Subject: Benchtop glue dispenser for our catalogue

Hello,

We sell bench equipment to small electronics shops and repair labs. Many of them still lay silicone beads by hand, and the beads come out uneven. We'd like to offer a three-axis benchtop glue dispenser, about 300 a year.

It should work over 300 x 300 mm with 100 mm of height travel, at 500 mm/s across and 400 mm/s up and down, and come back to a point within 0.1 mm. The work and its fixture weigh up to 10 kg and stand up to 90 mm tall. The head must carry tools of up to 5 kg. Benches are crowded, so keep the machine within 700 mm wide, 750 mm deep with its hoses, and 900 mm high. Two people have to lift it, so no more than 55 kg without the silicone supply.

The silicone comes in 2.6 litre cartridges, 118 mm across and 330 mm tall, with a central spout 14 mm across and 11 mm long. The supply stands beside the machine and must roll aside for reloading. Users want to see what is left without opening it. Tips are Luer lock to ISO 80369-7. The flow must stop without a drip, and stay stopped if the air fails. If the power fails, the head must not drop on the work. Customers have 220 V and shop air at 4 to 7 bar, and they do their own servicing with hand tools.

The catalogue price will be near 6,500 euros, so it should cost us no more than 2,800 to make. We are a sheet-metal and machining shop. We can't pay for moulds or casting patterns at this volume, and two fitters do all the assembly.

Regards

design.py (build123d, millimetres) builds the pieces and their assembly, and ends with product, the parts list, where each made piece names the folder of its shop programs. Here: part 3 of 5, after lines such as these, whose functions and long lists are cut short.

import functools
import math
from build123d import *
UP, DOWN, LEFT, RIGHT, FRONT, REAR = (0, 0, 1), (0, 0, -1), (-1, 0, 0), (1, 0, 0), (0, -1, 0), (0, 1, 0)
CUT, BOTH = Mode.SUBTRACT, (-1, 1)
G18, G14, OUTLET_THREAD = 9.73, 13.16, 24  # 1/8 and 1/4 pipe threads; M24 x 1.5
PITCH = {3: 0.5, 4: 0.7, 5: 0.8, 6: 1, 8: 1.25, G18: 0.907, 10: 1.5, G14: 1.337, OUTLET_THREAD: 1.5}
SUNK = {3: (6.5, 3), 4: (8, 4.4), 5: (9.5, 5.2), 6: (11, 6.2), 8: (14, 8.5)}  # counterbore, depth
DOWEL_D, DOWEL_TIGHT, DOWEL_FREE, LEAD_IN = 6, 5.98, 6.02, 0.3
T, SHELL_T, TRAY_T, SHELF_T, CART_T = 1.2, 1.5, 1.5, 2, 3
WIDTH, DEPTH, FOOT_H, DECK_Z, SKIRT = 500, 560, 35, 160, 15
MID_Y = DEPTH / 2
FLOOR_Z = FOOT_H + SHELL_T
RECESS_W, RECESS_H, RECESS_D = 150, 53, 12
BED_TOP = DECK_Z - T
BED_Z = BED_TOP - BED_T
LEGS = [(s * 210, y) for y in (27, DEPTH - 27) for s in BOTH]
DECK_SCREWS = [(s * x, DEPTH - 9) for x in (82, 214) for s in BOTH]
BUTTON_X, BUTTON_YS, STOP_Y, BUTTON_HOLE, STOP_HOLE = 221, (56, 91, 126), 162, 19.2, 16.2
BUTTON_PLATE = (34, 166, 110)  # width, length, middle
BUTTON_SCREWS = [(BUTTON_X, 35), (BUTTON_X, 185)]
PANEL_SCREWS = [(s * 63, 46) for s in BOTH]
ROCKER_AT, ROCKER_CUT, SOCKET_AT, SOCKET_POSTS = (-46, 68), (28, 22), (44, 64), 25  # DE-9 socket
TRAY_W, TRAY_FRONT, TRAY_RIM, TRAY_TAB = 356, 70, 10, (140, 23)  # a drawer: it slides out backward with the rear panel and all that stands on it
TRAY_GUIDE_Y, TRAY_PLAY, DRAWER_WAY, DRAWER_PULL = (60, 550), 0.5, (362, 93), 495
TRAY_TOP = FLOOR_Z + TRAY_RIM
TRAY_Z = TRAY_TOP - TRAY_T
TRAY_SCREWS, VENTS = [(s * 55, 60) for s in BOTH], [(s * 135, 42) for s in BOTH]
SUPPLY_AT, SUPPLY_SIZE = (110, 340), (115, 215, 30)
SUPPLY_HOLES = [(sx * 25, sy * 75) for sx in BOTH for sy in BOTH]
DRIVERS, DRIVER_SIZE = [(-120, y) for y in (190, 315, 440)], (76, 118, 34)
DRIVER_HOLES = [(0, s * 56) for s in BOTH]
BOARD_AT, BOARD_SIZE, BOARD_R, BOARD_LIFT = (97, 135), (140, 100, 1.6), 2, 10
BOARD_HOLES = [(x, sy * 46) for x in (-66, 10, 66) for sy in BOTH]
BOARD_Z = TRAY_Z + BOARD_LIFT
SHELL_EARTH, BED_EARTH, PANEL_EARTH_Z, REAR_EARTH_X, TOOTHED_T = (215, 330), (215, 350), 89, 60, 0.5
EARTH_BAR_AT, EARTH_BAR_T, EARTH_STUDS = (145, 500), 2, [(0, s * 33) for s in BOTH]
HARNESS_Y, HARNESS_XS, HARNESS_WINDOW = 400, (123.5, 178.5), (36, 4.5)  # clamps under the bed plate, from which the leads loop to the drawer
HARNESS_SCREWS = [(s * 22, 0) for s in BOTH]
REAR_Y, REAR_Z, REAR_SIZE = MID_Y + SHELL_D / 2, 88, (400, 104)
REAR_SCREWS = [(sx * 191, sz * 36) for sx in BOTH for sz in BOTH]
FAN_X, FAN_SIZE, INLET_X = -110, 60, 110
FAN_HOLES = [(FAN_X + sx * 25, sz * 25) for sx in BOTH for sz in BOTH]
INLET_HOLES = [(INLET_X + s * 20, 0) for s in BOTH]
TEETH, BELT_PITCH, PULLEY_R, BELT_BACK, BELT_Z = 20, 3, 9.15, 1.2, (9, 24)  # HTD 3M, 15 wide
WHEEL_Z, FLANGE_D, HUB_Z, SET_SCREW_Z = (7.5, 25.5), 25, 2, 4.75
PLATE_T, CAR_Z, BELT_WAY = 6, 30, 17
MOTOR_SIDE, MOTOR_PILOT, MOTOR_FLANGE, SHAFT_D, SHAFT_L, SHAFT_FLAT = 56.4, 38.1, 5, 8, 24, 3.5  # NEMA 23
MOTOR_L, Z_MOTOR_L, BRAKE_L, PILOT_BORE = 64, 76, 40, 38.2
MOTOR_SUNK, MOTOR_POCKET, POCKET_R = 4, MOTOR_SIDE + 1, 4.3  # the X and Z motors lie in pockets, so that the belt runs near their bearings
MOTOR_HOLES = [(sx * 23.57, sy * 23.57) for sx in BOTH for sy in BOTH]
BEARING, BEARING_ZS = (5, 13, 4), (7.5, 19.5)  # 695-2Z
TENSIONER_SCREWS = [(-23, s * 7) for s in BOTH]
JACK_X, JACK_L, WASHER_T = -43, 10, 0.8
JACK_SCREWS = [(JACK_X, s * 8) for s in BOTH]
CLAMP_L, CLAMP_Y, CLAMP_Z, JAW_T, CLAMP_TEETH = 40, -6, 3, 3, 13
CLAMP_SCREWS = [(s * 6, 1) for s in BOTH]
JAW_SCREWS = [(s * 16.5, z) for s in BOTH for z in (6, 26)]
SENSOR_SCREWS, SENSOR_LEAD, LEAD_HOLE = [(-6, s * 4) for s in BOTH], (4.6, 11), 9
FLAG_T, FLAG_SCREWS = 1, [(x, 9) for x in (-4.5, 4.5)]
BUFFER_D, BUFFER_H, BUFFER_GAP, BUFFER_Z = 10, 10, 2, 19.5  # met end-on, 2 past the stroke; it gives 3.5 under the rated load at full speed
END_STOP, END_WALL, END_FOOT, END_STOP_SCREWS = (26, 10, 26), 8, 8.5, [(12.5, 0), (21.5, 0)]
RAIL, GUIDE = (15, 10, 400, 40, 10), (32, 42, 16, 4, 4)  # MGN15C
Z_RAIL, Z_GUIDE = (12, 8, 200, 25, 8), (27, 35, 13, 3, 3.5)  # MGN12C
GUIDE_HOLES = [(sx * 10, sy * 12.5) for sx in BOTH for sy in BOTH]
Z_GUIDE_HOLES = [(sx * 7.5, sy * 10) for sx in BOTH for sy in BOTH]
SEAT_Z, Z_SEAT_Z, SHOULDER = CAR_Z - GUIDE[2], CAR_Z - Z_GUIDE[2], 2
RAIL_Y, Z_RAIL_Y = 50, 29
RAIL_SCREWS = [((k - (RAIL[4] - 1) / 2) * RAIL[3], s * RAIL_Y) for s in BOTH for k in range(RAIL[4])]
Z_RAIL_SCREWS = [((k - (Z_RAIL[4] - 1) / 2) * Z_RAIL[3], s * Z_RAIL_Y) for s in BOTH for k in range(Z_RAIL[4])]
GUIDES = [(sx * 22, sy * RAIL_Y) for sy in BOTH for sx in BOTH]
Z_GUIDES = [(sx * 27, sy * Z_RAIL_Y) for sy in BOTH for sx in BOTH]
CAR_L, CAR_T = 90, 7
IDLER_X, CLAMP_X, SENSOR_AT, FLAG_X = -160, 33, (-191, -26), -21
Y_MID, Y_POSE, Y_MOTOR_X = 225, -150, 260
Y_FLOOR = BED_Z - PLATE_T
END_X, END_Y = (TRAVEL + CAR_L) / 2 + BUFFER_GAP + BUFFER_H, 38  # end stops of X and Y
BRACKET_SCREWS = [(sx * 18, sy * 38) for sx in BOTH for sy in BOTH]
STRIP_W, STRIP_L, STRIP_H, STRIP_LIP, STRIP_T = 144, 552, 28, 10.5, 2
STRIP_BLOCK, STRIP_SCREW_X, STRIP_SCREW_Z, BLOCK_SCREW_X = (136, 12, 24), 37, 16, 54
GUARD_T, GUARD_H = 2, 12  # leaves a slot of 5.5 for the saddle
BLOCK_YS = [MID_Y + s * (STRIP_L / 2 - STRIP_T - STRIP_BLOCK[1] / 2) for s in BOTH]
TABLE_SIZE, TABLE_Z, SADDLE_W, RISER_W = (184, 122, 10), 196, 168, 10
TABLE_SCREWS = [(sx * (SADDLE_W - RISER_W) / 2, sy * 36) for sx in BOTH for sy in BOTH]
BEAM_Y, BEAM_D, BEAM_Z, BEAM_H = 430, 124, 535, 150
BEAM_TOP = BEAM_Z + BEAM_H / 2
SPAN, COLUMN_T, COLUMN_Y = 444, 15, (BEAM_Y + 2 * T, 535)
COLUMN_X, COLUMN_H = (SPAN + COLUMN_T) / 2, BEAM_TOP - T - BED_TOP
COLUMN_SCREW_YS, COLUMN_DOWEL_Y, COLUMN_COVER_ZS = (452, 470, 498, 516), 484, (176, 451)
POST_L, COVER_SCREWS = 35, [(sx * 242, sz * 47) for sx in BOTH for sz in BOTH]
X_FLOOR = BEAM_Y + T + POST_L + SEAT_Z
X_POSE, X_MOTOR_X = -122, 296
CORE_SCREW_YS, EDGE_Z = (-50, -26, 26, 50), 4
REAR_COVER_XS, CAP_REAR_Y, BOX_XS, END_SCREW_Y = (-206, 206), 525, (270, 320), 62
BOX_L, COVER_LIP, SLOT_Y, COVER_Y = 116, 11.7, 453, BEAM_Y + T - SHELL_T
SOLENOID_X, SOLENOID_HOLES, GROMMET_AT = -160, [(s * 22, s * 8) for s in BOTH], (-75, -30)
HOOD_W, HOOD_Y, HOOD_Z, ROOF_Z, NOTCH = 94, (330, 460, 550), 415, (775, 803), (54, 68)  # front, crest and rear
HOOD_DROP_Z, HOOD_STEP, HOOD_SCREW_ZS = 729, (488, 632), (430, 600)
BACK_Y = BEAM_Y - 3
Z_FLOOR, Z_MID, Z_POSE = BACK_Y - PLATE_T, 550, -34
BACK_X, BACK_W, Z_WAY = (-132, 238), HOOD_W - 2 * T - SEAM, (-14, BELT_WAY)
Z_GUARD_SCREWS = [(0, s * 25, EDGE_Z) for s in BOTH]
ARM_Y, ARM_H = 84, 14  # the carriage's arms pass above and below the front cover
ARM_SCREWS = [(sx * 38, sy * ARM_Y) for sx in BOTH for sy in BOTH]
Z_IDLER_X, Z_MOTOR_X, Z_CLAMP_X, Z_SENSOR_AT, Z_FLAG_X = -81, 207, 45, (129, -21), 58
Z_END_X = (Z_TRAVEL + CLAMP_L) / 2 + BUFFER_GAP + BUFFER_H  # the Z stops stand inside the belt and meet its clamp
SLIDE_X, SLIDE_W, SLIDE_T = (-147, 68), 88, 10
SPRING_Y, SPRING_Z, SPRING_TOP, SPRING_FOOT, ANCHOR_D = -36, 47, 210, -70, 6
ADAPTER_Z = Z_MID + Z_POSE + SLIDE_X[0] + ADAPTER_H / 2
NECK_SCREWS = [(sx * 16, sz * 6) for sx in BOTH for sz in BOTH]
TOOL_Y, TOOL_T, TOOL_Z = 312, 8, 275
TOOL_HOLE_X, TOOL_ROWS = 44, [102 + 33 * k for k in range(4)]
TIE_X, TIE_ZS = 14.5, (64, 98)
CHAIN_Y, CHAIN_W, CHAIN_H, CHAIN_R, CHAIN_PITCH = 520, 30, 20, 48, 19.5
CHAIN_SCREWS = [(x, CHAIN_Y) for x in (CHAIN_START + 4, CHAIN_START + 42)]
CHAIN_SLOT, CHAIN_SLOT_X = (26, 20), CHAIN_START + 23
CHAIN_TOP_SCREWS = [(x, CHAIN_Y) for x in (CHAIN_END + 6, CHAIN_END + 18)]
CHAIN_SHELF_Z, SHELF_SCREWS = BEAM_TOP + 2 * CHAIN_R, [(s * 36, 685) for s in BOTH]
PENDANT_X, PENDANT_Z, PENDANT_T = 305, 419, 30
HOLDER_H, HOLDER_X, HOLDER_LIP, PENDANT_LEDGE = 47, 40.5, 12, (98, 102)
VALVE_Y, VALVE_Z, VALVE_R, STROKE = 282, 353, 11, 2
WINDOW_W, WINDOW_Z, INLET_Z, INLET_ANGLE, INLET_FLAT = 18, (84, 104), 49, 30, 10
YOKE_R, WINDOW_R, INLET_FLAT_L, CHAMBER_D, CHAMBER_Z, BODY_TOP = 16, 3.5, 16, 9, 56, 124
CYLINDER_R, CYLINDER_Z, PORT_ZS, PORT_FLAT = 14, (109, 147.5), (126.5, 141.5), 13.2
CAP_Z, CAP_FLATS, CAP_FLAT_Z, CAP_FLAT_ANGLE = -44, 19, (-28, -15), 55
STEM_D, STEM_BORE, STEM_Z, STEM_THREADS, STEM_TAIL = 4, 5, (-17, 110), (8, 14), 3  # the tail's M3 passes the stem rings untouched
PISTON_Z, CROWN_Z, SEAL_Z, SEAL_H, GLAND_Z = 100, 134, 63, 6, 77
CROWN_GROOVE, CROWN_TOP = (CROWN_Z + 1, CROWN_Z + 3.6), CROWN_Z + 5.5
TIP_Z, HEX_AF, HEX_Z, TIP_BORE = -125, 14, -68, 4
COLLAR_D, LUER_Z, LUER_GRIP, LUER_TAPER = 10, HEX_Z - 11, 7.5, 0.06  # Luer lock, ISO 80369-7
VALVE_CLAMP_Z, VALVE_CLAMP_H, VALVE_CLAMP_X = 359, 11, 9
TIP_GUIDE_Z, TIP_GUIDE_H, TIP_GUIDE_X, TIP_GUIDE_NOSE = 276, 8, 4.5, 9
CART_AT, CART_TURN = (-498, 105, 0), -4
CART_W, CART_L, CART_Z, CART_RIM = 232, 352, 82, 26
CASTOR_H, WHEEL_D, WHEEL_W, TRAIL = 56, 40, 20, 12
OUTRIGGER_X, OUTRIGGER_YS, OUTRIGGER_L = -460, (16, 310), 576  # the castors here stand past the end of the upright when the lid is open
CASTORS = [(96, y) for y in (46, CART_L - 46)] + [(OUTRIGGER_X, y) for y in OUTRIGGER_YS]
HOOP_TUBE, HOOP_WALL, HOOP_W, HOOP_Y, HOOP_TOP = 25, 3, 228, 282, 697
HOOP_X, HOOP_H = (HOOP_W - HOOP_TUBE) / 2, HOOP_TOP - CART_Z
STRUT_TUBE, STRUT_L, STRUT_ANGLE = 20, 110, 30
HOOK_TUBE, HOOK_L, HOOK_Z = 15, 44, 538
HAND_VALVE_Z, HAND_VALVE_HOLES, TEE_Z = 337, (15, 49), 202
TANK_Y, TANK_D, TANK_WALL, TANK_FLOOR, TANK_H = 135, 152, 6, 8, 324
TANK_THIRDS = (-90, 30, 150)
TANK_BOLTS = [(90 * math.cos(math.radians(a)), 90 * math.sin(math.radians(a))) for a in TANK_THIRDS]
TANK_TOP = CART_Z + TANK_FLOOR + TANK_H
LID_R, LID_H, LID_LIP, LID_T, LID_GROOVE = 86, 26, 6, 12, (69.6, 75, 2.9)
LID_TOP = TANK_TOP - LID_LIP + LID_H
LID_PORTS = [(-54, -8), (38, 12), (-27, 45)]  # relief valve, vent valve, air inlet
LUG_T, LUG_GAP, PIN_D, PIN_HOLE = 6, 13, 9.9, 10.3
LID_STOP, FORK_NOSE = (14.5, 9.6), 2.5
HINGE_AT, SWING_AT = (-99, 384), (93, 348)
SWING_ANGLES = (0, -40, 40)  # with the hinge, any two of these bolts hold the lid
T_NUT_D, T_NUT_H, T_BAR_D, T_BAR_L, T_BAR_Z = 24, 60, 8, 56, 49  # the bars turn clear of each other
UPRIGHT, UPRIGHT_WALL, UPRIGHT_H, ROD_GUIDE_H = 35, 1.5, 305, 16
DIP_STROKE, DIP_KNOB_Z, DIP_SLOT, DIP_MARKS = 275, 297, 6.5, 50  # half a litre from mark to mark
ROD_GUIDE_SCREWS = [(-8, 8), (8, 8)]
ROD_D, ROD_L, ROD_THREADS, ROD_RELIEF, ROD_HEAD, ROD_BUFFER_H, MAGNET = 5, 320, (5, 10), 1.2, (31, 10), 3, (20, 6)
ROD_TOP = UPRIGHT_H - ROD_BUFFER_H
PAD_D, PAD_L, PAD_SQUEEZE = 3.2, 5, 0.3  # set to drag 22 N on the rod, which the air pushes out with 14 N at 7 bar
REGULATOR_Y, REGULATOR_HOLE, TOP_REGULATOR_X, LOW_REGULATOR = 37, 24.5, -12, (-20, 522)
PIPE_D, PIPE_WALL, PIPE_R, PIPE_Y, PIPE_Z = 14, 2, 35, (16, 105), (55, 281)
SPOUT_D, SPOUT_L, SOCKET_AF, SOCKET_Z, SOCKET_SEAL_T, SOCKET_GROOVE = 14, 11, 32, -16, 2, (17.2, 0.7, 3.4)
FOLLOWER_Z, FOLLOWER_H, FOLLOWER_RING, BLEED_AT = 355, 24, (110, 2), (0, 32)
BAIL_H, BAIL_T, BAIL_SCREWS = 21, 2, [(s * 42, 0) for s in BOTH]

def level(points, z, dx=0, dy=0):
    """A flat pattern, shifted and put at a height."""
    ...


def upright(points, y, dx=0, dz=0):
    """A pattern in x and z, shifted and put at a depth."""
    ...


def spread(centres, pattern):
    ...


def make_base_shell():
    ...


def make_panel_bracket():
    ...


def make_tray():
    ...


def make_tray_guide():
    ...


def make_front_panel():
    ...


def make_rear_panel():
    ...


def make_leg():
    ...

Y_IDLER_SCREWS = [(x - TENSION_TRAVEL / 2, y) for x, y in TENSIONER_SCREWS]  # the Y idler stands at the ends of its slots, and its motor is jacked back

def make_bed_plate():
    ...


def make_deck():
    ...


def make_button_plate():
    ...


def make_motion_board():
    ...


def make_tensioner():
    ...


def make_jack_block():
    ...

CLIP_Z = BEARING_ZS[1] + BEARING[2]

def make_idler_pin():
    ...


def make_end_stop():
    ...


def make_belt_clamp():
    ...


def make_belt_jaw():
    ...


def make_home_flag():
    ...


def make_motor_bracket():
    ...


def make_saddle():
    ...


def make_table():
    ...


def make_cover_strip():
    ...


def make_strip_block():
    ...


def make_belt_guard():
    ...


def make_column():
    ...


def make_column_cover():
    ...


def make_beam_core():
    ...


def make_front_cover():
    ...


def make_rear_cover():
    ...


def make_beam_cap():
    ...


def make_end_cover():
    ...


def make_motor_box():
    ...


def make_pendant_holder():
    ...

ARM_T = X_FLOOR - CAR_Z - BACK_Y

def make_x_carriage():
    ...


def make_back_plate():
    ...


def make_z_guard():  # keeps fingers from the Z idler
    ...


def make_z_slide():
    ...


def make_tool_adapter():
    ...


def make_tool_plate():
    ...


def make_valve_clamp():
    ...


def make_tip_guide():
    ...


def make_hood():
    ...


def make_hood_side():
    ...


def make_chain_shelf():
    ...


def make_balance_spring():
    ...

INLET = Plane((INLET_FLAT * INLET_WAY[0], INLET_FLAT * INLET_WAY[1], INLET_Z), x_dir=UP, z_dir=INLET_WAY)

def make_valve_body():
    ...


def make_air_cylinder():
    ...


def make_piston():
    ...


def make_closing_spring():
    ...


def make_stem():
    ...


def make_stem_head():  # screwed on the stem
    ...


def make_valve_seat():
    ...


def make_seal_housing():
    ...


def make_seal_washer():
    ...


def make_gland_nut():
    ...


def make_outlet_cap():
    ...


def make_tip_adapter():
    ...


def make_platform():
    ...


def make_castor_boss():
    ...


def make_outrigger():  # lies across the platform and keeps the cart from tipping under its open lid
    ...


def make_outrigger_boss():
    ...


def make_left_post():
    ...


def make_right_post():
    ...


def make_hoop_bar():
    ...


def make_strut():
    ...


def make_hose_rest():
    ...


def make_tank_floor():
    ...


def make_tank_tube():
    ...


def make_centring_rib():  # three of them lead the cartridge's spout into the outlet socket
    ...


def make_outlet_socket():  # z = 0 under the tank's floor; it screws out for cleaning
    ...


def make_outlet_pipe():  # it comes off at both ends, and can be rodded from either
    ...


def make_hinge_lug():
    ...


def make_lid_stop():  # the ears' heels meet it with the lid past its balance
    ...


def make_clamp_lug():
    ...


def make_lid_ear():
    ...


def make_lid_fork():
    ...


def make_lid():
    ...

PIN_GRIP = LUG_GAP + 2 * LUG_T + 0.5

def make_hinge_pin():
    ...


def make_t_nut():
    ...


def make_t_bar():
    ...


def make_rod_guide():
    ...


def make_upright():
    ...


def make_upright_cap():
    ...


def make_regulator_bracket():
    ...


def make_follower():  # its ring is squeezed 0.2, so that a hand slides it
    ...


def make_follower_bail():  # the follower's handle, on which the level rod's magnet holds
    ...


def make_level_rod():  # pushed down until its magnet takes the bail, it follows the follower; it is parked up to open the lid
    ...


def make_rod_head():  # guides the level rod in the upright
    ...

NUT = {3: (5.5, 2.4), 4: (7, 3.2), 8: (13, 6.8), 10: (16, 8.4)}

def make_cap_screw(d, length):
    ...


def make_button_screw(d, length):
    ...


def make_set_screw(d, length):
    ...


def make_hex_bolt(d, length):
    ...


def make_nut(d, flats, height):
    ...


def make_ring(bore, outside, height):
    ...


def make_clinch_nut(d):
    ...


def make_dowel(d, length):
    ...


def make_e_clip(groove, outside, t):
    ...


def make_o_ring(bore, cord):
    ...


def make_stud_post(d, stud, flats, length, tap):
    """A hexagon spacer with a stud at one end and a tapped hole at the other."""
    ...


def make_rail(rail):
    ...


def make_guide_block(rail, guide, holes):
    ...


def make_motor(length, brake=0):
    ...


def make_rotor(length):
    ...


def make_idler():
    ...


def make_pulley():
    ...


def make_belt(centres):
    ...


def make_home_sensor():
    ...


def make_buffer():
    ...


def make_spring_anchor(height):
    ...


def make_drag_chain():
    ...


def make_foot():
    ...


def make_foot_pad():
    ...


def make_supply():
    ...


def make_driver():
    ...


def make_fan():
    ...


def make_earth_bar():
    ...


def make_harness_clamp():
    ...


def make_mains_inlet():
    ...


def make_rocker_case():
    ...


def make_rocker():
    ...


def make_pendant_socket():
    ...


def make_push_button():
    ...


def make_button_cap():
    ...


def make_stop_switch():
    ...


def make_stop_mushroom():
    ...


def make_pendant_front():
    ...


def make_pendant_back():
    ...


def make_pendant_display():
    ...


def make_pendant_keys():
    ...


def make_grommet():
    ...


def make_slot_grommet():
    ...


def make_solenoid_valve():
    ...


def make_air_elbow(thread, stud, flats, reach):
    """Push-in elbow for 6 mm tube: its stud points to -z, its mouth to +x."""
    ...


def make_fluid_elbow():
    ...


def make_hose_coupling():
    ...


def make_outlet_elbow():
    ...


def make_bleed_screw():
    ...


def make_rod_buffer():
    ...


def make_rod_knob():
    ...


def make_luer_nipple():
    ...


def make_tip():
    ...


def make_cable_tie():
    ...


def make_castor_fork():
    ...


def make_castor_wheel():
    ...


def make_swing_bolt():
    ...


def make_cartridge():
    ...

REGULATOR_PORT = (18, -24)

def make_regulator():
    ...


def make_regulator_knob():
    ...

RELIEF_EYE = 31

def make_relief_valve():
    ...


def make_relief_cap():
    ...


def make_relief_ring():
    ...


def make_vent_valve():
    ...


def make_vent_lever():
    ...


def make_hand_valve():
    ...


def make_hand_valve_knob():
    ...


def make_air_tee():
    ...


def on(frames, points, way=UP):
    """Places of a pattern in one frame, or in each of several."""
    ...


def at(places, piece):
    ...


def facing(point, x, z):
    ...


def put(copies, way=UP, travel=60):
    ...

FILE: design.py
def aside(name, steps, way=UP, travel=150):
    """Steps that build a group on the bench, and the step that fits it."""
    return [{"group": name, "steps": steps}, put(["@" + name], way, travel)]


def laid(copies, how):
    return {"put": copies, "in_place": how}


def tagged(points):
    """(body, point) pairs; a body's name in the list holds for the points after it."""
    body, out = "frame", []
    for item in points:
        if isinstance(item, str):
            body = item
        else:
            out.append((body, Vector(item)))
    return out


def wire(d, finish, *points):
    """A lead that runs straight from corner to corner, with bends of 3.2 diameters' radius."""
    path, through = tagged(points), []
    for k, (body, p) in enumerate(path):
        ways = [(b[1] - a[1]).normalized() for a, b in zip(path[max(k - 1, 0):k + 1], path[max(k - 1, 0) + 1:k + 2])]
        back = 3.2 * d * math.tan(math.radians(ways[0].get_angle(ways[1])) / 2) if len(ways) > 1 else 0
        through += [(body, p - ways[0] * back, ways[0]), (body, p + ways[1] * back, ways[1])] if back > 0.5 else [(body, p, ways[0])]
    return {"d": d, "finish": finish, "through": [[body, [round(v, 2) for v in p], [round(v, 3) for v in way]] for body, p, way in through]}


def hose(d, finish, start, end, *points):
    """A hose that sweeps through its points; start and end are the ways it leaves and arrives."""
    path = tagged(points)
    ways = [Vector(start)] + [((b[1] - a[1]).normalized() + (c[1] - b[1]).normalized()).normalized() for a, b, c in zip(path, path[1:], path[2:])] + [Vector(end)]
    return {"d": d, "finish": finish, "through": [[body, [round(v, 2) for v in p], [round(v, 3) for v in way]] for (body, p), way in zip(path, ways)]}


def made(name, material, finish, **more):
    return name, {"folder": name.lower().replace(" ", "_").replace("-", "_"), "material": material, "finish": finish, **more}


def standard(name, size, finish="steel"):
    return name, {"bought": size, "finish": finish}


def unit(name, sold_as, material, finish, grams=None, threads=None):
    return name, {"bought": sold_as, "material": material, "finish": finish, **({"grams": grams} if grams else {}), **({"threads": threads} if threads else {})}


def thread(male, d, start, end, pitch=None):
    return {"male": male, "d": d, "pitch": pitch or PITCH[d], "from": [0, 0, start] if isinstance(start, (int, float)) else list(start), "to": [0, 0, end] if isinstance(end, (int, float)) else list(end)}


VALVE_THREADS = {
    "Valve body": [thread(True, 18, -8, -2, 1), thread(True, 24, 111, 115.5, 1), thread(False, 10, WINDOW_Z[0], 75.5, 1)],
    "Air cylinder": [thread(False, 24, CYLINDER_Z[0], 116.5, 1)],
    "Outlet cap": [thread(False, 18, -0.3, -9, 1), thread(False, G18, CAP_Z, CAP_Z + 10)],
    "Tip adapter": [thread(True, G18, CAP_Z + 8, CAP_Z + 2), thread(False, 6, HEX_Z, HEX_Z + 8)],
    "Gland nut": [thread(True, 10, 0, 8, 1)],
    "Piston": [thread(False, STEM_TAIL, PISTON_Z, PISTON_Z + 11.5)],
    "Stem": [thread(True, STEM_D, STEM_Z[0], STEM_Z[0] + STEM_THREADS[0]), thread(True, STEM_TAIL, STEM_Z[1], STEM_Z[1] - STEM_THREADS[1])],
    "Stem head": [thread(False, STEM_D, -10.3, -17.8)],
}
CART_THREADS = {
    "Tank floor": [thread(False, OUTLET_THREAD, 0, TANK_FLOOR)],
    "Outlet socket": [thread(True, OUTLET_THREAD, TANK_FLOOR, 0.5), thread(False, G14, SOCKET_Z, SOCKET_Z + 10)],
    "Level rod": [thread(True, 4, 0, ROD_THREADS[0] - ROD_RELIEF), thread(True, ROD_D, ROD_L, ROD_L - ROD_THREADS[1])],
    "Rod head": [thread(False, ROD_D, 0, ROD_HEAD[1])],
}

if __name__ == "__main__":
    HERE = Location()
    Y_AXIS, X_AXIS, Z_AXIS = facing((0, Y_MID, Y_FLOOR), REAR, UP), facing((0, X_FLOOR, BEAM_Z), RIGHT, FRONT), facing((X_POSE, Z_FLOOR, Z_MID), UP, FRONT)
    Y_CAR, X_CAR, Z_CAR = Y_AXIS * Pos(Y_POSE, 0), X_AXIS * Pos(X_POSE, 0), Z_AXIS * Pos(Z_POSE, 0)
    LONG_AXES, LONG_CARS = [Y_AXIS, X_AXIS], [Y_CAR, X_CAR]
    IDLERS = [Y_AXIS * Pos(IDLER_X, 0), X_AXIS * Pos(IDLER_X, 0), Z_AXIS * Pos(Z_IDLER_X, 0)]
    PULLEYS = [Y_AXIS * Pos(Y_MOTOR_X, 0), X_AXIS * Pos(X_MOTOR_X, 0), Z_AXIS * Pos(Z_MOTOR_X, 0) * Rot(0, 0, -90)]
    MOTORS = [PULLEYS[0]] + [place * Pos(0, 0, MOTOR_SUNK - PLATE_T) for place in PULLEYS[1:]]
    JACKS = [PULLEYS[0] * Rot(0, 0, 180), *IDLERS[1:]]
    END_STOPS = [Y_AXIS * Pos(END_X, END_Y, SEAT_Z)] + [X_AXIS * Pos(s * END_X, END_Y, SEAT_Z) * Rot(0, 0, 90 - 90 * s) for s in BOTH]
    END_STOPS += [Z_AXIS * Pos(Z_CLAMP_X + s * Z_END_X, 0) * Rot(0, 0, 90 - 90 * s) for s in BOTH]
    CLAMPS = [Y_CAR * Pos(CLAMP_X, 0), X_CAR * Pos(CLAMP_X, 0), Z_CAR * Pos(Z_CLAMP_X, 0)]
    SENSORS = [axis * Pos(*SENSOR_AT, SEAT_Z) for axis in LONG_AXES] + [Z_AXIS * Pos(*Z_SENSOR_AT, SEAT_Z) * Rot(0, 0, 180)]
    FLAGS = [car * Pos(FLAG_X, SENSOR_AT[1], CAR_Z) for car in LONG_CARS] + [Z_CAR * Pos(Z_FLAG_X, Z_SENSOR_AT[1], CAR_Z) * Rot(0, 0, 180)]
    TABLE, TOOL, VALVE = Pos(0, Y_MID + Y_POSE, TABLE_Z), Pos(X_POSE, TOOL_Y, TOOL_Z), Pos(X_POSE, VALVE_Y, VALVE_Z)
    PENDANT, REAR_PANEL, BEAM_REAR = Pos(PENDANT_X, BEAM_Y - 0.5, PENDANT_Z), Pos(0, REAR_Y, REAR_Z), Pos(0, BEAM_Y + BEAM_D, BEAM_Z)
    BUTTONS, STOP = [Pos(BUTTON_X, y, DECK_Z + T) for y in BUTTON_YS], Pos(BUTTON_X, STOP_Y, DECK_Z + T)
    ROCKER, SOCKET = Pos(ROCKER_AT[0], RECESS_D, ROCKER_AT[1]), Pos(SOCKET_AT[0], RECESS_D + T, SOCKET_AT[1])
    EARTH_BAR, HARNESS = Pos(*EARTH_BAR_AT, TRAY_TOP + TOOTHED_T), [facing((x, HARNESS_Y, BED_Z), RIGHT, DOWN) for x in HARNESS_XS]
    STUDS = on(HERE, [(0, RECESS_D + T, PANEL_EARTH_Z)], REAR) + on(REAR_PANEL, [(REAR_EARTH_X, 0, 0)], FRONT) + on(HERE, level([SHELL_EARTH], FLOOR_Z))
    EARTHS, BAR_STUDS = STUDS + on(HERE, level([BED_EARTH], BED_Z), DOWN), on(HERE, level(EARTH_STUDS, TRAY_TOP, *EARTH_BAR_AT))
    TENSION_SEATS = on(IDLERS[0], level(Y_IDLER_SCREWS, 0), DOWN) + on(JACKS[0], level(JACK_SCREWS, 0), DOWN) + on(IDLERS[1:], level(TENSIONER_SCREWS + JACK_SCREWS, PLATE_T))
    CART = Pos(CART_AT) * Rot(0, 0, CART_TURN)
    TANK, POST = CART * Pos(0, TANK_Y), CART * Pos(HOOP_X - HOOP_TUBE / 2, HOOP_Y)

    LID, OUTLET, FOLLOWER = TANK * Pos(0, 0, LID_TOP), TANK * Pos(0, 0, CART_Z), TANK * Pos(0, 0, FOLLOWER_Z)
    PIPE_END, PAD = TANK * Pos(0, PIPE_Y[1], PIPE_Z[1]), LID * facing((ROD_D / 2 - PAD_SQUEEZE, 0, ROD_GUIDE_H / 2), UP, RIGHT)
    VENT = LID * Pos(*LID_PORTS[1]) * Rot(0, 0, 20)
    HINGE, SWINGS = TANK * Pos(HINGE_AT[0], 0, HINGE_AT[1]) * Rot(0, 0, 180), [TANK * Rot(0, 0, angle) * Pos(SWING_AT[0], 0, SWING_AT[1]) for angle in SWING_ANGLES]
    PINS = [frame * facing((0, s * (LUG_GAP / 2 + LUG_T), 0), RIGHT, (0, -s, 0)) for frame, s in zip([HINGE, *SWINGS], (1, -1, -1, 1))]
    REGULATORS = [LID * Pos(TOP_REGULATOR_X, REGULATOR_Y, UPRIGHT_H), TANK * Pos(LOW_REGULATOR[0], REGULATOR_Y, LOW_REGULATOR[1])]
    HAND_VALVE, TEE, T_NUTS = POST * Pos(0, 0, HAND_VALVE_Z), POST * Pos(0, 0, TEE_Z), [LID * Rot(0, 0, angle) * Pos(SWING_AT[0], 0) for angle in SWING_ANGLES]
    ELBOWS = [frame * facing((s * REGULATOR_PORT[0], 0, REGULATOR_PORT[1]), mouth, (s, 0, 0)) for frame, mouth in zip(REGULATORS, (DOWN, UP)) for s in BOTH]
    ELBOWS += [LID * facing((*LID_PORTS[2], 0), (-0.8, 0.6, 0), UP)] + [HAND_VALVE * facing((-9, -13.5, z), LEFT, FRONT) for z in (24, 40)]
    VALVE_ELBOWS = [VALVE * facing((-PORT_FLAT, 0, z), (0, -2, -1), LEFT) for z in PORT_ZS]
    STRUT_WAY = (0, math.sin(math.radians(STRUT_ANGLE)), math.cos(math.radians(STRUT_ANGLE)))
    HOOD, HOLDER_Z = Pos(X_POSE, HOOD_Y[0], HOOD_Z), PENDANT_Z + PENDANT_LEDGE[0] - HOLDER_H / 2
    cap_screw, button_screw = make_cap_screw, make_button_screw
    cover_screw, skin_screw = button_screw(3, 6), button_screw(4, 8)

    assembly = Compound(children=[
        Pos(0, 0, BED_Z) * make_bed_plate(),  # Bed plate-1
        Pos(0, MID_Y, FOOT_H) * make_base_shell(),  # Base shell-1
        Pos(0, MID_Y, DECK_Z) * make_deck(),  # Deck-1
        *at(on(HERE, level(DECK_SCREWS, DECK_Z) + level(BUTTON_SCREWS, DECK_Z + T)), button_screw(3, 8)),  # Deck screw
        *at(on(HERE, level(LEGS, FLOOR_Z)), make_leg()),  # Leg
        *at(on(HERE, level(LEGS, BED_TOP - SUNK[6][1])), cap_screw(6, 16)),  # Leg screw
        *at(on(HERE, level(LEGS, 0)), make_foot()),  # Foot
        *at(on(HERE, level(LEGS, 0)), make_foot_pad()),  # Foot pad
        *at(on(HERE, level(LEGS, FOOT_H), DOWN), make_nut(10, 16, 5)),  # Foot nut
        Pos(0, RECESS_D + T, FLOOR_Z) * make_panel_bracket(),  # Panel bracket-1
        *at([Pos(s * (TRAY_W / 2 + TRAY_PLAY), sum(TRAY_GUIDE_Y) / 2, FLOOR_Z) * Rot(0, 0, 90 - 90 * s) for s in BOTH], make_tray_guide()),  # Tray guide
        Pos(0, 0, TRAY_Z) * make_tray(),  # Tray-1
        *at(on(HERE, upright(TRAY_SCREWS, REAR_Y - TRAY_T), FRONT) + on(REAR_PANEL, upright(REAR_SCREWS, -SHELL_T), FRONT), make_clinch_nut(4)),  # Clinch nut M4
        *at(on(HERE, level(spread(DRIVERS, DRIVER_HOLES), TRAY_Z), DOWN) + on(HERE, upright(PANEL_SCREWS, RECESS_D + T + SHELL_T), REAR), make_clinch_nut(3)),  # Clinch nut M3
        *at(on(REAR_PANEL, upright(INLET_HOLES, 0), FRONT) + on(HERE, level(CHAIN_SCREWS, BEAM_TOP - T), DOWN), make_clinch_nut(3)),  # Clinch nut M3
        *at(on(BEAM_REAR, upright(SOLENOID_HOLES, -T, SOLENOID_X), FRONT) + on(HERE, level(CHAIN_TOP_SCREWS, CHAIN_SHELF_Z - SHELF_T), DOWN), make_clinch_nut(3)),  # Clinch nut M3
        *at(on(HERE, upright(TRAY_SCREWS, REAR_Y + T), REAR), skin_screw),  # Tray screw
        Pos(*SUPPLY_AT, TRAY_TOP) * make_supply(),  # Power supply-1
        *at(on(HERE, level(SUPPLY_HOLES, TRAY_Z, *SUPPLY_AT), DOWN), button_screw(4, 6)),  # Supply screw
        *at([Pos(*p, TRAY_TOP) for p in DRIVERS], make_driver()),  # Stepper driver
        *at(on(HERE, level(spread(DRIVERS, DRIVER_HOLES), TRAY_TOP + 3)), button_screw(3, 8)),  # Driver screw
        *at(on(HERE, level(BOARD_HOLES, TRAY_Z, *BOARD_AT)), make_ring(3, 4.2, BOARD_LIFT)),  # Standoff
        Pos(*BOARD_AT, BOARD_Z) * make_motion_board(),  # Motion board-1
        *at(on(HERE, level(BOARD_HOLES, BOARD_Z + BOARD_SIZE[2], *BOARD_AT)), cover_screw),  # Board screw
        *at([place * Pos(0, 0, -t) for place, t in zip(STUDS + BAR_STUDS, (T, T, SHELL_T, TRAY_T, TRAY_T))], make_dowel(4, 12)),  # Earth stud
        *at(EARTHS + BAR_STUDS, make_ring(4.3, 8, TOOTHED_T)),  # Toothed washer
        *at([place * Pos(0, 0, TOOTHED_T) for place in EARTHS], make_ring(4.3, 9, WASHER_T)),  # Earth lug
        EARTH_BAR * make_earth_bar(),  # Earth bar-1
        *at([place * Pos(0, 0, TOOTHED_T + WASHER_T) for place in STUDS] + on(EARTH_BAR, level(EARTH_STUDS, EARTH_BAR_T)), make_nut(4, *NUT[4])),  # Earth nut
        EARTHS[-1] * Pos(0, 0, TOOTHED_T + WASHER_T) * skin_screw,  # Earth screw-1
        *at(HARNESS, make_harness_clamp()),  # Harness clamp
        *at(on(HARNESS, level(HARNESS_SCREWS, HARNESS_WINDOW[1] + 2.5)), button_screw(3, 12)),  # Harness screw
        Pos(0, RECESS_D, FLOOR_Z) * make_front_panel(),  # Front panel-1
        *at(on(HERE, upright(PANEL_SCREWS, RECESS_D), FRONT), cover_screw),  # Panel screw
        ROCKER * make_rocker_case(),  # Mains switch-1
        ROCKER * make_rocker(),  # Rocker-1
        SOCKET * make_pendant_socket(),  # Pendant socket-1
        *at(on(SOCKET, [(s * SOCKET_POSTS / 2, -T, 0) for s in BOTH], FRONT), make_stud_post(3, 5, 4.8, 5, 4)),  # Socket post
        REAR_PANEL * make_rear_panel(),  # Rear panel-1
        *at(on(REAR_PANEL, upright(REAR_SCREWS, T), REAR), skin_screw),  # Rear screw
        REAR_PANEL * Pos(FAN_X, 0) * make_fan(),  # Fan-1
        *at(on(REAR_PANEL, upright(FAN_HOLES, T), REAR), button_screw(4, 20)),  # Fan screw
        *at(on(REAR_PANEL, upright(FAN_HOLES, -15), FRONT), make_nut(4, *NUT[4])),  # Fan nut
        REAR_PANEL * Pos(INLET_X, T) * make_mains_inlet(),  # Mains inlet-1
        *at(on(REAR_PANEL, upright(INLET_HOLES, T + 3), REAR), button_screw(3, 8)),  # Inlet screw
        Pos(BUTTON_X, BUTTON_PLATE[2], DECK_Z) * make_button_plate(),  # Button plate-1
        *at(BUTTONS, make_push_button()),  # Run button
        *at(BUTTONS, make_button_cap()),  # Button cap
        *at([place * Pos(0, 0, -2 * T - 3) for place in BUTTONS], make_nut(19, 22, 3)),  # Button nut
        STOP * make_stop_switch(),  # Stop switch-1
        STOP * make_stop_mushroom(),  # Stop mushroom-1
        STOP * Pos(0, 0, -2 * T - 4) * make_nut(16, 20, 4),  # Stop nut-1

        *at([axis * Pos(0, s * RAIL_Y, SEAT_Z) for axis in LONG_AXES for s in BOTH], make_rail(RAIL)),  # Rail
        *at(on(LONG_AXES, level(RAIL_SCREWS, SEAT_Z + RAIL[1] - 4.5)), cap_screw(3, 12)),  # Rail screw
        *at([car * Pos(*p, SEAT_Z) for car in LONG_CARS for p in GUIDES], make_guide_block(RAIL, GUIDE, GUIDE_HOLES)),  # Guide block
        *at([Z_AXIS * Pos(0, s * Z_RAIL_Y, Z_SEAT_Z) for s in BOTH], make_rail(Z_RAIL)),  # Z rail
        *at(on(Z_AXIS, level(Z_RAIL_SCREWS, Z_SEAT_Z + Z_RAIL[1] - 4.5)), cap_screw(3, 10)),  # Z rail screw
        *at([Z_CAR * Pos(*p, Z_SEAT_Z) for p in Z_GUIDES], make_guide_block(Z_RAIL, Z_GUIDE, Z_GUIDE_HOLES)),  # Z guide block
        *at(on(LONG_CARS, level(spread(GUIDES, GUIDE_HOLES), CAR_Z + CAR_T)) + on(Z_CAR, level(spread(Z_GUIDES, Z_GUIDE_HOLES), CAR_Z + SLIDE_T - SUNK[3][1])), cap_screw(3, 10)),  # Guide screw
        *at(END_STOPS, make_end_stop()),  # End stop
        *at(on(END_STOPS, level(END_STOP_SCREWS, END_FOOT)), cap_screw(4, 14)),  # End stop screw
        *at(on(Y_AXIS, [(-END_X, 0, SEAT_Z + BUFFER_Z)], RIGHT) + on(END_STOPS, [(0, 0, BUFFER_Z)], LEFT), make_buffer()),  # Buffer
        *at(MOTORS[:2], make_motor(MOTOR_L)),  # Motor
        *at(MOTORS[:2], make_rotor(MOTOR_L)),  # Rotor
        MOTORS[2] * make_motor(Z_MOTOR_L, BRAKE_L),  # Z motor-1
        MOTORS[2] * make_rotor(Z_MOTOR_L),  # Z rotor-1
        *at(on(MOTORS, level(MOTOR_HOLES, -MOTOR_FLANGE), DOWN), cap_screw(4, 10)),  # Motor screw
        *at(PULLEYS, make_pulley()),  # Pulley
        *at([p for hub in PULLEYS for p in on(hub, [(SHAFT_FLAT + 5, 0, SET_SCREW_Z)], RIGHT) + on(hub, [(0, SHAFT_D / 2 + 5, SET_SCREW_Z)], REAR)], make_set_screw(3, 5)),  # Pulley screw
        *at(IDLERS, make_tensioner()),  # Tensioner
        *at([place * Pos(JACK_X, 0) for place in JACKS], make_jack_block()),  # Jack block
        *at(TENSION_SEATS, make_ring(4.3, 9, WASHER_T)),  # Tensioner washer
        *at([place * Pos(0, 0, WASHER_T) for place in TENSION_SEATS], cap_screw(4, 12)),  # Tensioner screw
        *at(on(JACKS, [(JACK_X - JACK_L / 2, 0, PLATE_T / 2)], LEFT), cap_screw(3, 25)),  # Jack screw
        *at(IDLERS, make_idler_pin()),  # Idler pin
        *at(IDLERS, make_idler()),  # Idler
        *at([place * Pos(0, 0, z) for place in IDLERS for z in BEARING_ZS], make_ring(BEARING[0], 7.6, BEARING[2])),  # Bearing inner ring
        *at([place * Pos(0, 0, z) for place in IDLERS for z in BEARING_ZS], make_ring(7.7, *BEARING[1:])),  # Bearing outer ring
        *at([place * Pos(0, 0, BEARING_ZS[0] + BEARING[2]) for place in IDLERS], make_ring(5.1, 7, BEARING_ZS[1] - BEARING_ZS[0] - BEARING[2])),  # Bearing spacer
        *at([place * Pos(0, 0, CLIP_Z) for place in IDLERS], make_e_clip(3.2, 7, 0.6)),  # Idler clip
        IDLERS[0] * make_belt(Y_MOTOR_X - IDLER_X),  # Y belt-1
        IDLERS[1] * make_belt(X_MOTOR_X - IDLER_X),  # X belt-1
        IDLERS[2] * make_belt(Z_MOTOR_X - Z_IDLER_X),  # Z belt-1
        *at(CLAMPS, make_belt_clamp()),  # Belt clamp
        *at([place * Pos(0, PULLEY_R + BELT_BACK) for place in CLAMPS], make_belt_jaw()),  # Belt jaw
        *at(on(CLAMPS, upright(JAW_SCREWS, PULLEY_R + BELT_BACK + JAW_T), REAR), button_screw(3, 12)),  # Jaw screw
        *at(on(CLAMPS[:2], level(CLAMP_SCREWS, CAR_Z + CAR_T)) + on(CLAMPS[2], level(CLAMP_SCREWS, CAR_Z + SLIDE_T - SUNK[4][1])), cap_screw(4, 14)),  # Clamp screw
        *at(SENSORS, make_home_sensor()),  # Home sensor
        *at(on(SENSORS, level(SENSOR_SCREWS, 3)), cap_screw(3, 8)),  # Sensor screw
        *at(FLAGS, make_home_flag()),  # Home flag
        *at(on(FLAGS, level(FLAG_SCREWS, -FLAG_T), DOWN), cover_screw),  # Flag screw

        PULLEYS[0] * make_motor_bracket(),  # Motor bracket-1
        *at(on(PULLEYS[0], level(BRACKET_SCREWS, 0), DOWN), make_ring(5.3, 10, 1)),  # Bracket washer
        *at(on(PULLEYS[0], level(BRACKET_SCREWS, -1), DOWN), cap_screw(5, 14)),  # Bracket screw
        Y_CAR * Pos(0, 0, CAR_Z) * make_saddle(),  # Saddle-1
        TABLE * make_table(),  # Table-1
        *at(on(TABLE, level(TABLE_SCREWS, TABLE_SIZE[2] - SUNK[5][1])), cap_screw(5, 16)),  # Table screw
        Pos(0, MID_Y, DECK_Z + STRIP_H) * make_cover_strip(),  # Cover strip-1
        *at([Pos(0, y, DECK_Z) for y in BLOCK_YS], make_strip_block()),  # Strip block
        *at([Pos(s * (STRIP_BLOCK[0] + GUARD_T) / 2, MID_Y, DECK_Z) for s in BOTH], make_belt_guard()),  # Belt guard
        *at([p for s in BOTH for p in on(HERE, [(s * (STRIP_BLOCK[0] / 2 + GUARD_T), y, DECK_Z + GUARD_H / 2) for y in BLOCK_YS], (s, 0, 0))], cover_screw),  # Guard screw
        *at(on(HERE, [(s * BLOCK_SCREW_X, y, BED_Z) for y in BLOCK_YS for s in BOTH], DOWN), cap_screw(4, 20)),  # Block screw
        *at([p for k in BOTH for p in on(HERE, [(s * STRIP_SCREW_X, MID_Y + k * STRIP_L / 2, DECK_Z + STRIP_SCREW_Z) for s in BOTH], (0, k, 0))], skin_screw),  # Strip screw

        *at([Pos(s * COLUMN_X, 0, BED_TOP) for s in BOTH], make_column()),  # Column
        *at(on(HERE, [(s * COLUMN_X, y, BED_Z) for s in BOTH for y in COLUMN_SCREW_YS], DOWN), cap_screw(8, 25)),  # Column screw
        *at([Pos(s * COLUMN_X, COLUMN_DOWEL_Y, BED_TOP - 8) for s in BOTH], make_dowel(DOWEL_D, 16)),  # Column dowel
        *at([Pos(s * COLUMN_X, sum(COLUMN_Y) / 2, DECK_Z) * Rot(0, 0, 90 - 90 * s) for s in BOTH], make_column_cover()),  # Column cover
        *at([p for y, k in zip(COLUMN_Y, BOTH) for p in on(HERE, [(s * COLUMN_X, y + k * T, z) for s in BOTH for z in COLUMN_COVER_ZS], (0, k, 0))], skin_screw),  # Column cover screw
        X_AXIS * make_beam_core(),  # Beam core-1
        *at(on(X_AXIS, [(s * COLUMN_X, y, SEAT_Z - SUNK[8][1]) for s in BOTH for y in CORE_SCREW_YS]), cap_screw(8, 25)),  # Core screw
        *at(on(X_AXIS, [(s * COLUMN_X, 0, -0.5) for s in BOTH], DOWN) + on(X_CAR, [(0, s * ARM_Y, CAR_Z + ARM_T - 6.5) for s in BOTH]), make_dowel(DOWEL_D, 12)),  # Dowel
        *at(on(X_AXIS, level(COVER_SCREWS, SEAT_Z)), make_stud_post(4, 7, 7, POST_L, 10)),  # Cover post
        Pos(0, COVER_Y, BEAM_Z) * make_front_cover(),  # Front cover-1
        *at(on(HERE, upright(COVER_SCREWS, COVER_Y, dz=BEAM_Z), FRONT), skin_screw),  # Front cover screw
        BEAM_REAR * make_rear_cover(),  # Rear cover-1
        Pos(-COLUMN_X, BEAM_Y, BEAM_TOP) * Rot(0, 180, 0) * make_beam_cap(),  # Beam cap-1
        Pos(COLUMN_X, BEAM_Y, BEAM_TOP - T) * make_beam_cap(),  # Beam cap-2
        Pos(-WIDTH / 2, BEAM_Y, BEAM_Z) * make_end_cover(),  # End cover-1
        facing((WIDTH / 2 + BOX_L, BEAM_Y + BEAM_D / 2, BEAM_Z), UP, LEFT) * make_motor_box(),  # Motor box-1
        *at([p for s in BOTH for p in on(X_AXIS, [(x, s * BEAM_H / 2, EDGE_Z) for x in REAR_COVER_XS + BOX_XS], (0, s, 0))], cover_screw),  # Beam screw
        *at(on(HERE, [(s * COLUMN_X, y, BEAM_TOP) for s in BOTH for y in (X_FLOOR - EDGE_Z, CAP_REAR_Y)]), cover_screw),  # Cap screw
        *at(on(X_AXIS, [(-WIDTH / 2, s * END_SCREW_Y, EDGE_Z) for s in BOTH], LEFT), cover_screw),  # End screw
        *at([Pos(PENDANT_X + s * HOLDER_X, BEAM_Y, HOLDER_Z) * Rot(0, 90 - 90 * s, 0) for s in BOTH], make_pendant_holder()),  # Pendant holder
        PENDANT * make_pendant_front(),  # Pendant front-1
        PENDANT * make_pendant_back(),  # Pendant back-1
        PENDANT * make_pendant_display(),  # Pendant display-1
        PENDANT * make_pendant_keys(),  # Pendant keys-1
        BEAM_REAR * Pos(SOLENOID_X, 0) * make_solenoid_valve(),  # Solenoid valve-1
        *at(on(BEAM_REAR, upright(SOLENOID_HOLES, 18, SOLENOID_X), REAR), cap_screw(3, 25)),  # Solenoid screw
        *at(on(BEAM_REAR, upright([GROMMET_AT], 0), REAR), make_grommet()),  # Grommet
        Pos(CHAIN_SLOT_X, CHAIN_Y, BEAM_TOP) * make_slot_grommet(),  # Slot grommet-1
        Pos(0, CHAIN_Y, BEAM_TOP) * make_drag_chain(),  # Drag chain-1
        *at(on(HERE, level(CHAIN_SCREWS, BEAM_TOP + 2) + level(CHAIN_TOP_SCREWS, CHAIN_SHELF_Z + 2)), cover_screw),  # Chain screw

        X_CAR * Pos(0, 0, CAR_Z) * make_x_carriage(),  # X carriage-1
        *at(on(X_CAR, level(ARM_SCREWS, CAR_Z + SUNK[5][1]), DOWN), cap_screw(5, 25)),  # Arm screw
        Z_AXIS * make_back_plate(),  # Back plate-1
        Z_AXIS * Pos(BACK_X[0], 0) * make_z_guard(),  # Z guard-1
        *at(on(Z_AXIS * Pos(BACK_X[0] - T, 0), Z_GUARD_SCREWS, LEFT), cover_screw),  # Z guard screw
        Pos(X_POSE, BACK_Y, CHAIN_SHELF_Z) * make_chain_shelf(),  # Chain shelf-1
        *at(on(HERE, upright(SHELF_SCREWS, BACK_Y + SHELF_T, X_POSE), REAR), skin_screw),  # Shelf screw
        HOOD * make_hood(),  # Hood-1
        *at([HOOD * Pos(s * (HOOD_W - T) / 2, 0) for s in BOTH], make_hood_side()),  # Hood side
        *at([p for s in BOTH for p in on(HERE, [(X_POSE + s * HOOD_W / 2, Z_FLOOR - EDGE_Z, z) for z in HOOD_SCREW_ZS], (s, 0, 0))], cover_screw),  # Hood screw
        Z_CAR * Pos(0, 0, CAR_Z) * make_z_slide(),  # Z slide-1
        Z_AXIS * Pos(SPRING_TOP, SPRING_Y, Z_SEAT_Z) * make_spring_anchor(SPRING_Z - Z_SEAT_Z),  # Upper anchor-1
        Z_CAR * Pos(SPRING_FOOT, SPRING_Y, CAR_Z + SLIDE_T) * make_spring_anchor(SPRING_Z - CAR_Z - SLIDE_T),  # Lower anchor-1
        Z_CAR * facing((SPRING_FOOT + ANCHOR_D / 2, SPRING_Y, SPRING_Z), UP, RIGHT) * make_balance_spring(),  # Balance spring-1
        Pos(X_POSE, TOOL_Y + TOOL_T, ADAPTER_Z) * make_tool_adapter(),  # Tool adapter-1
        *at(on(HERE, upright(NECK_SCREWS, Z_FLOOR - CAR_Z - SUNK[4][1], X_POSE, ADAPTER_Z), REAR), cap_screw(4, 16)),  # Adapter screw
        TOOL * make_tool_plate(),  # Tool plate-1
        *at(on(TOOL, [(s * TOOL_HOLE_X, SUNK[5][1], TOOL_ROWS[0]) for s in BOTH], FRONT), cap_screw(5, 10)),  # Tool screw
        Pos(X_POSE, VALVE_Y, VALVE_CLAMP_Z) * make_valve_clamp(),  # Valve clamp-1
        *at(on(TOOL, [(s * VALVE_CLAMP_X, TOOL_T, VALVE_CLAMP_Z + VALVE_CLAMP_H / 2 - TOOL_Z) for s in BOTH], REAR), button_screw(4, 16)),  # Valve clamp screw
        *at(on(HERE, [(X_POSE, VALVE_Y - VALVE_R - 6, VALVE_CLAMP_Z + VALVE_CLAMP_H / 2)], FRONT), make_set_screw(5, 6)),  # Valve set screw
        Pos(X_POSE, VALVE_Y, TIP_GUIDE_Z) * make_tip_guide(),  # Tip guide-1
        *at(on(TOOL, [(s * TIP_GUIDE_X, TOOL_T, TIP_GUIDE_Z + TIP_GUIDE_H / 2 - TOOL_Z) for s in BOTH], REAR), button_screw(3, 16)),  # Tip guide screw
        *at(on(HERE, [(X_POSE, VALVE_Y - COLLAR_D / 2 - 4, TIP_GUIDE_Z + TIP_GUIDE_H / 2)], FRONT), make_set_screw(3, 4)),  # Tip set screw
        Pos(X_POSE, VALVE_Y, TOOL_Z + TIE_ZS[1]) * make_cable_tie(),  # Cable tie-1

        VALVE * make_valve_body(),  # Valve body-1
        VALVE * make_air_cylinder(),  # Air cylinder-1
        VALVE * make_piston(),  # Piston-1
        VALVE * Pos(0, 0, BODY_TOP) * make_closing_spring(),  # Closing spring-1
        VALVE * Pos(0, 0, 121.3) * make_o_ring(17, 2),  # Cylinder ring-1
        VALVE * Pos(0, 0, sum(CROWN_GROOVE) / 2) * make_o_ring(16, 2),  # Piston ring-1
        VALVE * Pos(0, 0, 117) * make_o_ring(8, 1.5),  # Piston rod ring-1
        VALVE * make_stem(),  # Stem-1
        VALVE * make_stem_head(),  # Stem head-1
        VALVE * Pos(0, 0, PISTON_Z - NUT[STEM_TAIL][1]) * make_nut(STEM_TAIL, *NUT[STEM_TAIL]),  # Stem nut-1
        VALVE * make_valve_seat(),  # Valve seat-1
        *at([VALVE * Pos(0, 0, SEAL_Z + k * SEAL_H) for k in range(2)], make_seal_housing()),  # Seal housing
        *at([VALVE * Pos(0, 0, SEAL_Z + k * SEAL_H - 1) for k in (1, 2)], make_o_ring(4, 1.5)),  # Stem ring
        VALVE * Pos(0, 0, SEAL_Z + 2 * SEAL_H) * make_seal_washer(),  # Seal washer-1
        VALVE * Pos(0, 0, GLAND_Z) * make_gland_nut(),  # Gland nut-1
        VALVE * Rot(0, 0, CAP_FLAT_ANGLE - 90) * make_outlet_cap(),  # Outlet cap-1
        VALVE * make_tip_adapter(),  # Tip adapter-1
        VALVE * make_luer_nipple(),  # Luer nipple-1
        VALVE * make_tip(),  # Tip-1
        *at(VALVE_ELBOWS, make_air_elbow(5, 3, 8, 9)),  # Valve elbow
        VALVE * INLET.location * make_fluid_elbow(),  # Fluid elbow-1

        CART * Pos(0, CART_L / 2, CART_Z) * make_platform(),  # Platform-1
        *at([CART * Pos(*p, CASTOR_H) for p in CASTORS[:2]], make_castor_boss()),  # Castor boss
        *at([CART * facing((OUTRIGGER_X - HOOP_TUBE / 2, y, CART_Z + HOOP_TUBE / 2), UP, RIGHT) for y in OUTRIGGER_YS], make_outrigger()),  # Outrigger
        *at([CART * Pos(*p, CASTOR_H) for p in CASTORS[2:]], make_outrigger_boss()),  # Outrigger boss
        *at([CART * Pos(*p) for p in CASTORS], make_castor_fork()),  # Castor fork
        *at([CART * facing((x, y - TRAIL, WHEEL_D / 2), UP, RIGHT) for x, y in CASTORS], make_castor_wheel()),  # Castor wheel

        CART * Pos(-HOOP_X, HOOP_Y, CART_Z) * Rot(0, 0, 180) * make_left_post(),  # Left post-1
        CART * Pos(HOOP_X, HOOP_Y, CART_Z) * make_right_post(),  # Right post-1
        CART * facing((0, HOOP_Y, HOOP_TOP - HOOP_TUBE / 2), UP, RIGHT) * make_hoop_bar(),  # Hoop bar-1
        *at([CART * facing((s * HOOP_X, HOOP_Y - HOOP_TUBE / 2 - STRUT_L * STRUT_WAY[1], CART_Z), (0, STRUT_WAY[2], -STRUT_WAY[1]), STRUT_WAY) for s in BOTH], make_strut()),  # Strut
        CART * facing((-HOOP_X, HOOP_Y - (HOOP_TUBE + HOOK_TUBE) / 2, HOOK_Z), UP, RIGHT) * make_hose_rest(),  # Hose rest-1
        TANK * Pos(0, 0, CART_Z) * make_tank_floor(),  # Tank floor-1
        TANK * Pos(0, 0, CART_Z + TANK_FLOOR) * make_tank_tube(),  # Tank tube-1
        *at([OUTLET * Pos(0, 0, TANK_FLOOR) * Rot(0, 0, angle) for angle in TANK_THIRDS], make_centring_rib()),  # Centring rib
        OUTLET * make_outlet_socket(),  # Outlet socket-1
        OUTLET * Pos(0, 0, -SOCKET_SEAL_T) * make_ring(OUTLET_THREAD + 0.7, 32, SOCKET_SEAL_T),  # Socket seal-1
        OUTLET * Pos(0, 0, SOCKET_Z) * make_outlet_elbow(),  # Outlet elbow-1
        TANK * Pos(0, PIPE_Y[0], PIPE_Z[0]) * make_outlet_pipe(),  # Outlet pipe-1
        PIPE_END * make_hose_coupling(),  # Hose coupling-1
        *at(on(TANK, level(TANK_BOLTS, CART_Z + TANK_FLOOR)), make_hex_bolt(8, 20)),  # Tank bolt
        *at(on(TANK, level(TANK_BOLTS, CART_Z - CART_T), DOWN), make_nut(8, *NUT[8])),  # Tank nut
        HINGE * make_hinge_lug(),  # Hinge lug-1
        HINGE * Pos(0, 0, LID_STOP[1]) * make_lid_stop(),  # Lid stop-1
        *at([place * Pos(0, s * (LUG_GAP + LUG_T) / 2) for place in SWINGS for s in BOTH], make_clamp_lug()),  # Clamp lug
        LID * Pos(0, 0, -LID_H) * make_lid(),  # Lid-1
        *at([HINGE * Pos(0, s * (LUG_GAP + LUG_T) / 2) for s in BOTH], make_lid_ear()),  # Lid ear
        *at([place * Pos(0, s * (LUG_GAP + LUG_T) / 2) for place in T_NUTS for s in BOTH], make_lid_fork()),  # Lid fork
        TANK * Pos(0, 0, TANK_TOP + LID_GROOVE[2] / 2) * make_o_ring(143, 4),  # Lid seal-1
        *at(PINS, make_hinge_pin()),  # Hinge pin
        *at([place * Pos(0, 0, PIN_GRIP) for place in PINS], make_e_clip(8, 16, 1)),  # Pin clip
        *at(SWINGS, make_swing_bolt()),  # Swing bolt
        *at([place * Rot(0, 0, -20) for place in T_NUTS], make_t_nut()),  # T-nut
        *at([place * Rot(0, 0, -20) * facing((0, 0, T_BAR_Z), UP, RIGHT) for place in T_NUTS], make_t_bar()),  # T-bar
        TANK * Pos(0, 0, CART_Z + TANK_FLOOR) * make_cartridge(),  # Cartridge-1
        OUTLET * Pos(0, 0, sum(SOCKET_GROOVE[1:]) / 2) * make_o_ring(SPOUT_D, 2),  # Nozzle seal-1
        FOLLOWER * make_follower(),  # Follower-1
        FOLLOWER * Pos(0, 0, FOLLOWER_H / 2) * make_o_ring(*FOLLOWER_RING),  # Follower seal-1
        FOLLOWER * Pos(0, 0, FOLLOWER_H) * make_follower_bail(),  # Follower bail-1
        *at(on(FOLLOWER, level(BAIL_SCREWS, FOLLOWER_H + BAIL_T)), button_screw(4, 12)),  # Bail screw
        FOLLOWER * Pos(*BLEED_AT, FOLLOWER_H) * make_ring(6.4, 12, 1.6),  # Bleed washer-1
        FOLLOWER * Pos(*BLEED_AT, FOLLOWER_H + 1.6) * make_bleed_screw(),  # Bleed screw-1
        LID * Pos(0, 0, ROD_TOP - ROD_L) * make_level_rod(),  # Level rod-1
        LID * Pos(0, 0, ROD_TOP - ROD_L + ROD_THREADS[0] - MAGNET[1]) * make_ring(4, *MAGNET),  # Rod magnet-1
        LID * Pos(0, 0, ROD_TOP - ROD_HEAD[1]) * make_rod_head(),  # Rod head-1
        LID * Pos(0, 0, UPRIGHT_H) * make_rod_buffer(),  # Rod buffer-1
        PAD * make_dowel(PAD_D, PAD_L),  # Brake pad-1
        PAD * Pos(0, 0, PAD_L + 8) * make_set_screw(4, 8),  # Pad screw-1
        *at(on(LID, [(-ROD_HEAD[0] / 2, 0, DIP_KNOB_Z)], LEFT), make_rod_knob()),  # Rod knob
        LID * Pos(0, 0, -1.3) * make_o_ring(ROD_D, 2),  # Rod seal-1
        LID * make_rod_guide(),  # Rod guide-1
        *at(on(LID, level(ROD_GUIDE_SCREWS, ROD_GUIDE_H - SUNK[4][1])), cap_screw(4, 16)),  # Rod guide screw
        LID * make_upright(),  # Upright-1
        *at(on(LID, [(0, -UPRIGHT / 2, ROD_GUIDE_H / 2)], FRONT), skin_screw),  # Upright screw
        LID * Pos(0, 0, UPRIGHT_H) * make_upright_cap(),  # Upright cap-1
        TANK * Pos(0, 0, LOW_REGULATOR[1]) * make_regulator_bracket(),  # Regulator bracket-1
        *at(REGULATORS, make_regulator()),  # Regulator
        *at(REGULATORS, make_regulator_knob()),  # Regulator knob
        *at([place * Pos(0, 0, CART_T) for place in REGULATORS], make_nut(24, 29, 5)),  # Regulator nut
        *at(ELBOWS, make_air_elbow(G18, 7, 12, 11)),  # Air elbow
        LID * Pos(*LID_PORTS[0]) * make_relief_valve(),  # Relief valve-1
        LID * Pos(*LID_PORTS[0]) * make_relief_cap(),  # Relief cap-1
        LID * Pos(*LID_PORTS[0], RELIEF_EYE) * Rot(40, 0, 0) * make_relief_ring(),  # Relief ring-1
        VENT * make_vent_valve(),  # Vent valve-1
        VENT * make_vent_lever(),  # Vent lever-1
        HAND_VALVE * make_hand_valve(),  # Hand valve-1
        HAND_VALVE * Pos(-9, 0) * make_hand_valve_knob(),  # Hand valve knob-1
        *at(on(HAND_VALVE, [(-18, 0, z) for z in HAND_VALVE_HOLES], LEFT), cap_screw(3, 25)),  # Hand valve screw
        TEE * make_air_tee(),  # Air tee-1
        *at(on(TEE, [(-12, 0, 0)], LEFT), cap_screw(3, 16)),  # Tee screw
    ])

    ALU, SHEET, STEEL, INOX, FREE_INOX = "aluminium 6061-T6", "steel DC01", "mild steel S235", "stainless steel 304", "stainless steel 303"
    WHITE, BLUE, GOLD, ORANGE, CLEAR_ALU, ZINC, BLACK, RED = "#f0f0f2 paint", "#1f7fd0 paint", "#cf9230 anodised aluminium", "#d9772a anodised aluminium", "aluminium", "zinc steel", "black plastic", "#d2281e plastic"
    GUIDE_SET, Z_GUIDE_SET = "linear guide MGN15C, rail 400 long with two blocks", "linear guide MGN12C, rail 200 long with two blocks"
    MOTOR, Z_MOTOR = "stepper motor NEMA 23 x 64, 1.8 degrees, 24 V drive, 3 A, 1.5 N m", "stepper motor NEMA 23 x 76, 1.8 degrees, 24 V drive, 3 A, 1.9 N m, with power-off brake 2 N m, 24 V 4 W"
    PENDANT_UNIT, BUTTON_UNIT, STOP_UNIT = "teach pendant with 320 x 240 display, 5 V", "metal push button 19 mm, 24 V 2 A", "emergency stop 16 mm, latching, two NC contacts, 24 V 3 A"
    ROCKER_UNIT, FOOT_UNIT, CASTOR_UNIT = "rocker switch KCD4, two poles, 250 V 16 A", "levelling foot M10 x 45", "swivel castor 40 mm, stem M10"
    REGULATOR_UNIT, RELIEF_UNIT, VENT_UNIT, HAND_UNIT = "air regulator G1/8 with gauge, 0.5 to 7 bar", "relief valve G1/8, 7 bar", "ball valve G1/8 with silencer", "hand valve 3/2 G1/8, push-pull"
    pipe_stud = lambda length: [thread(True, G18, 0, -length)]
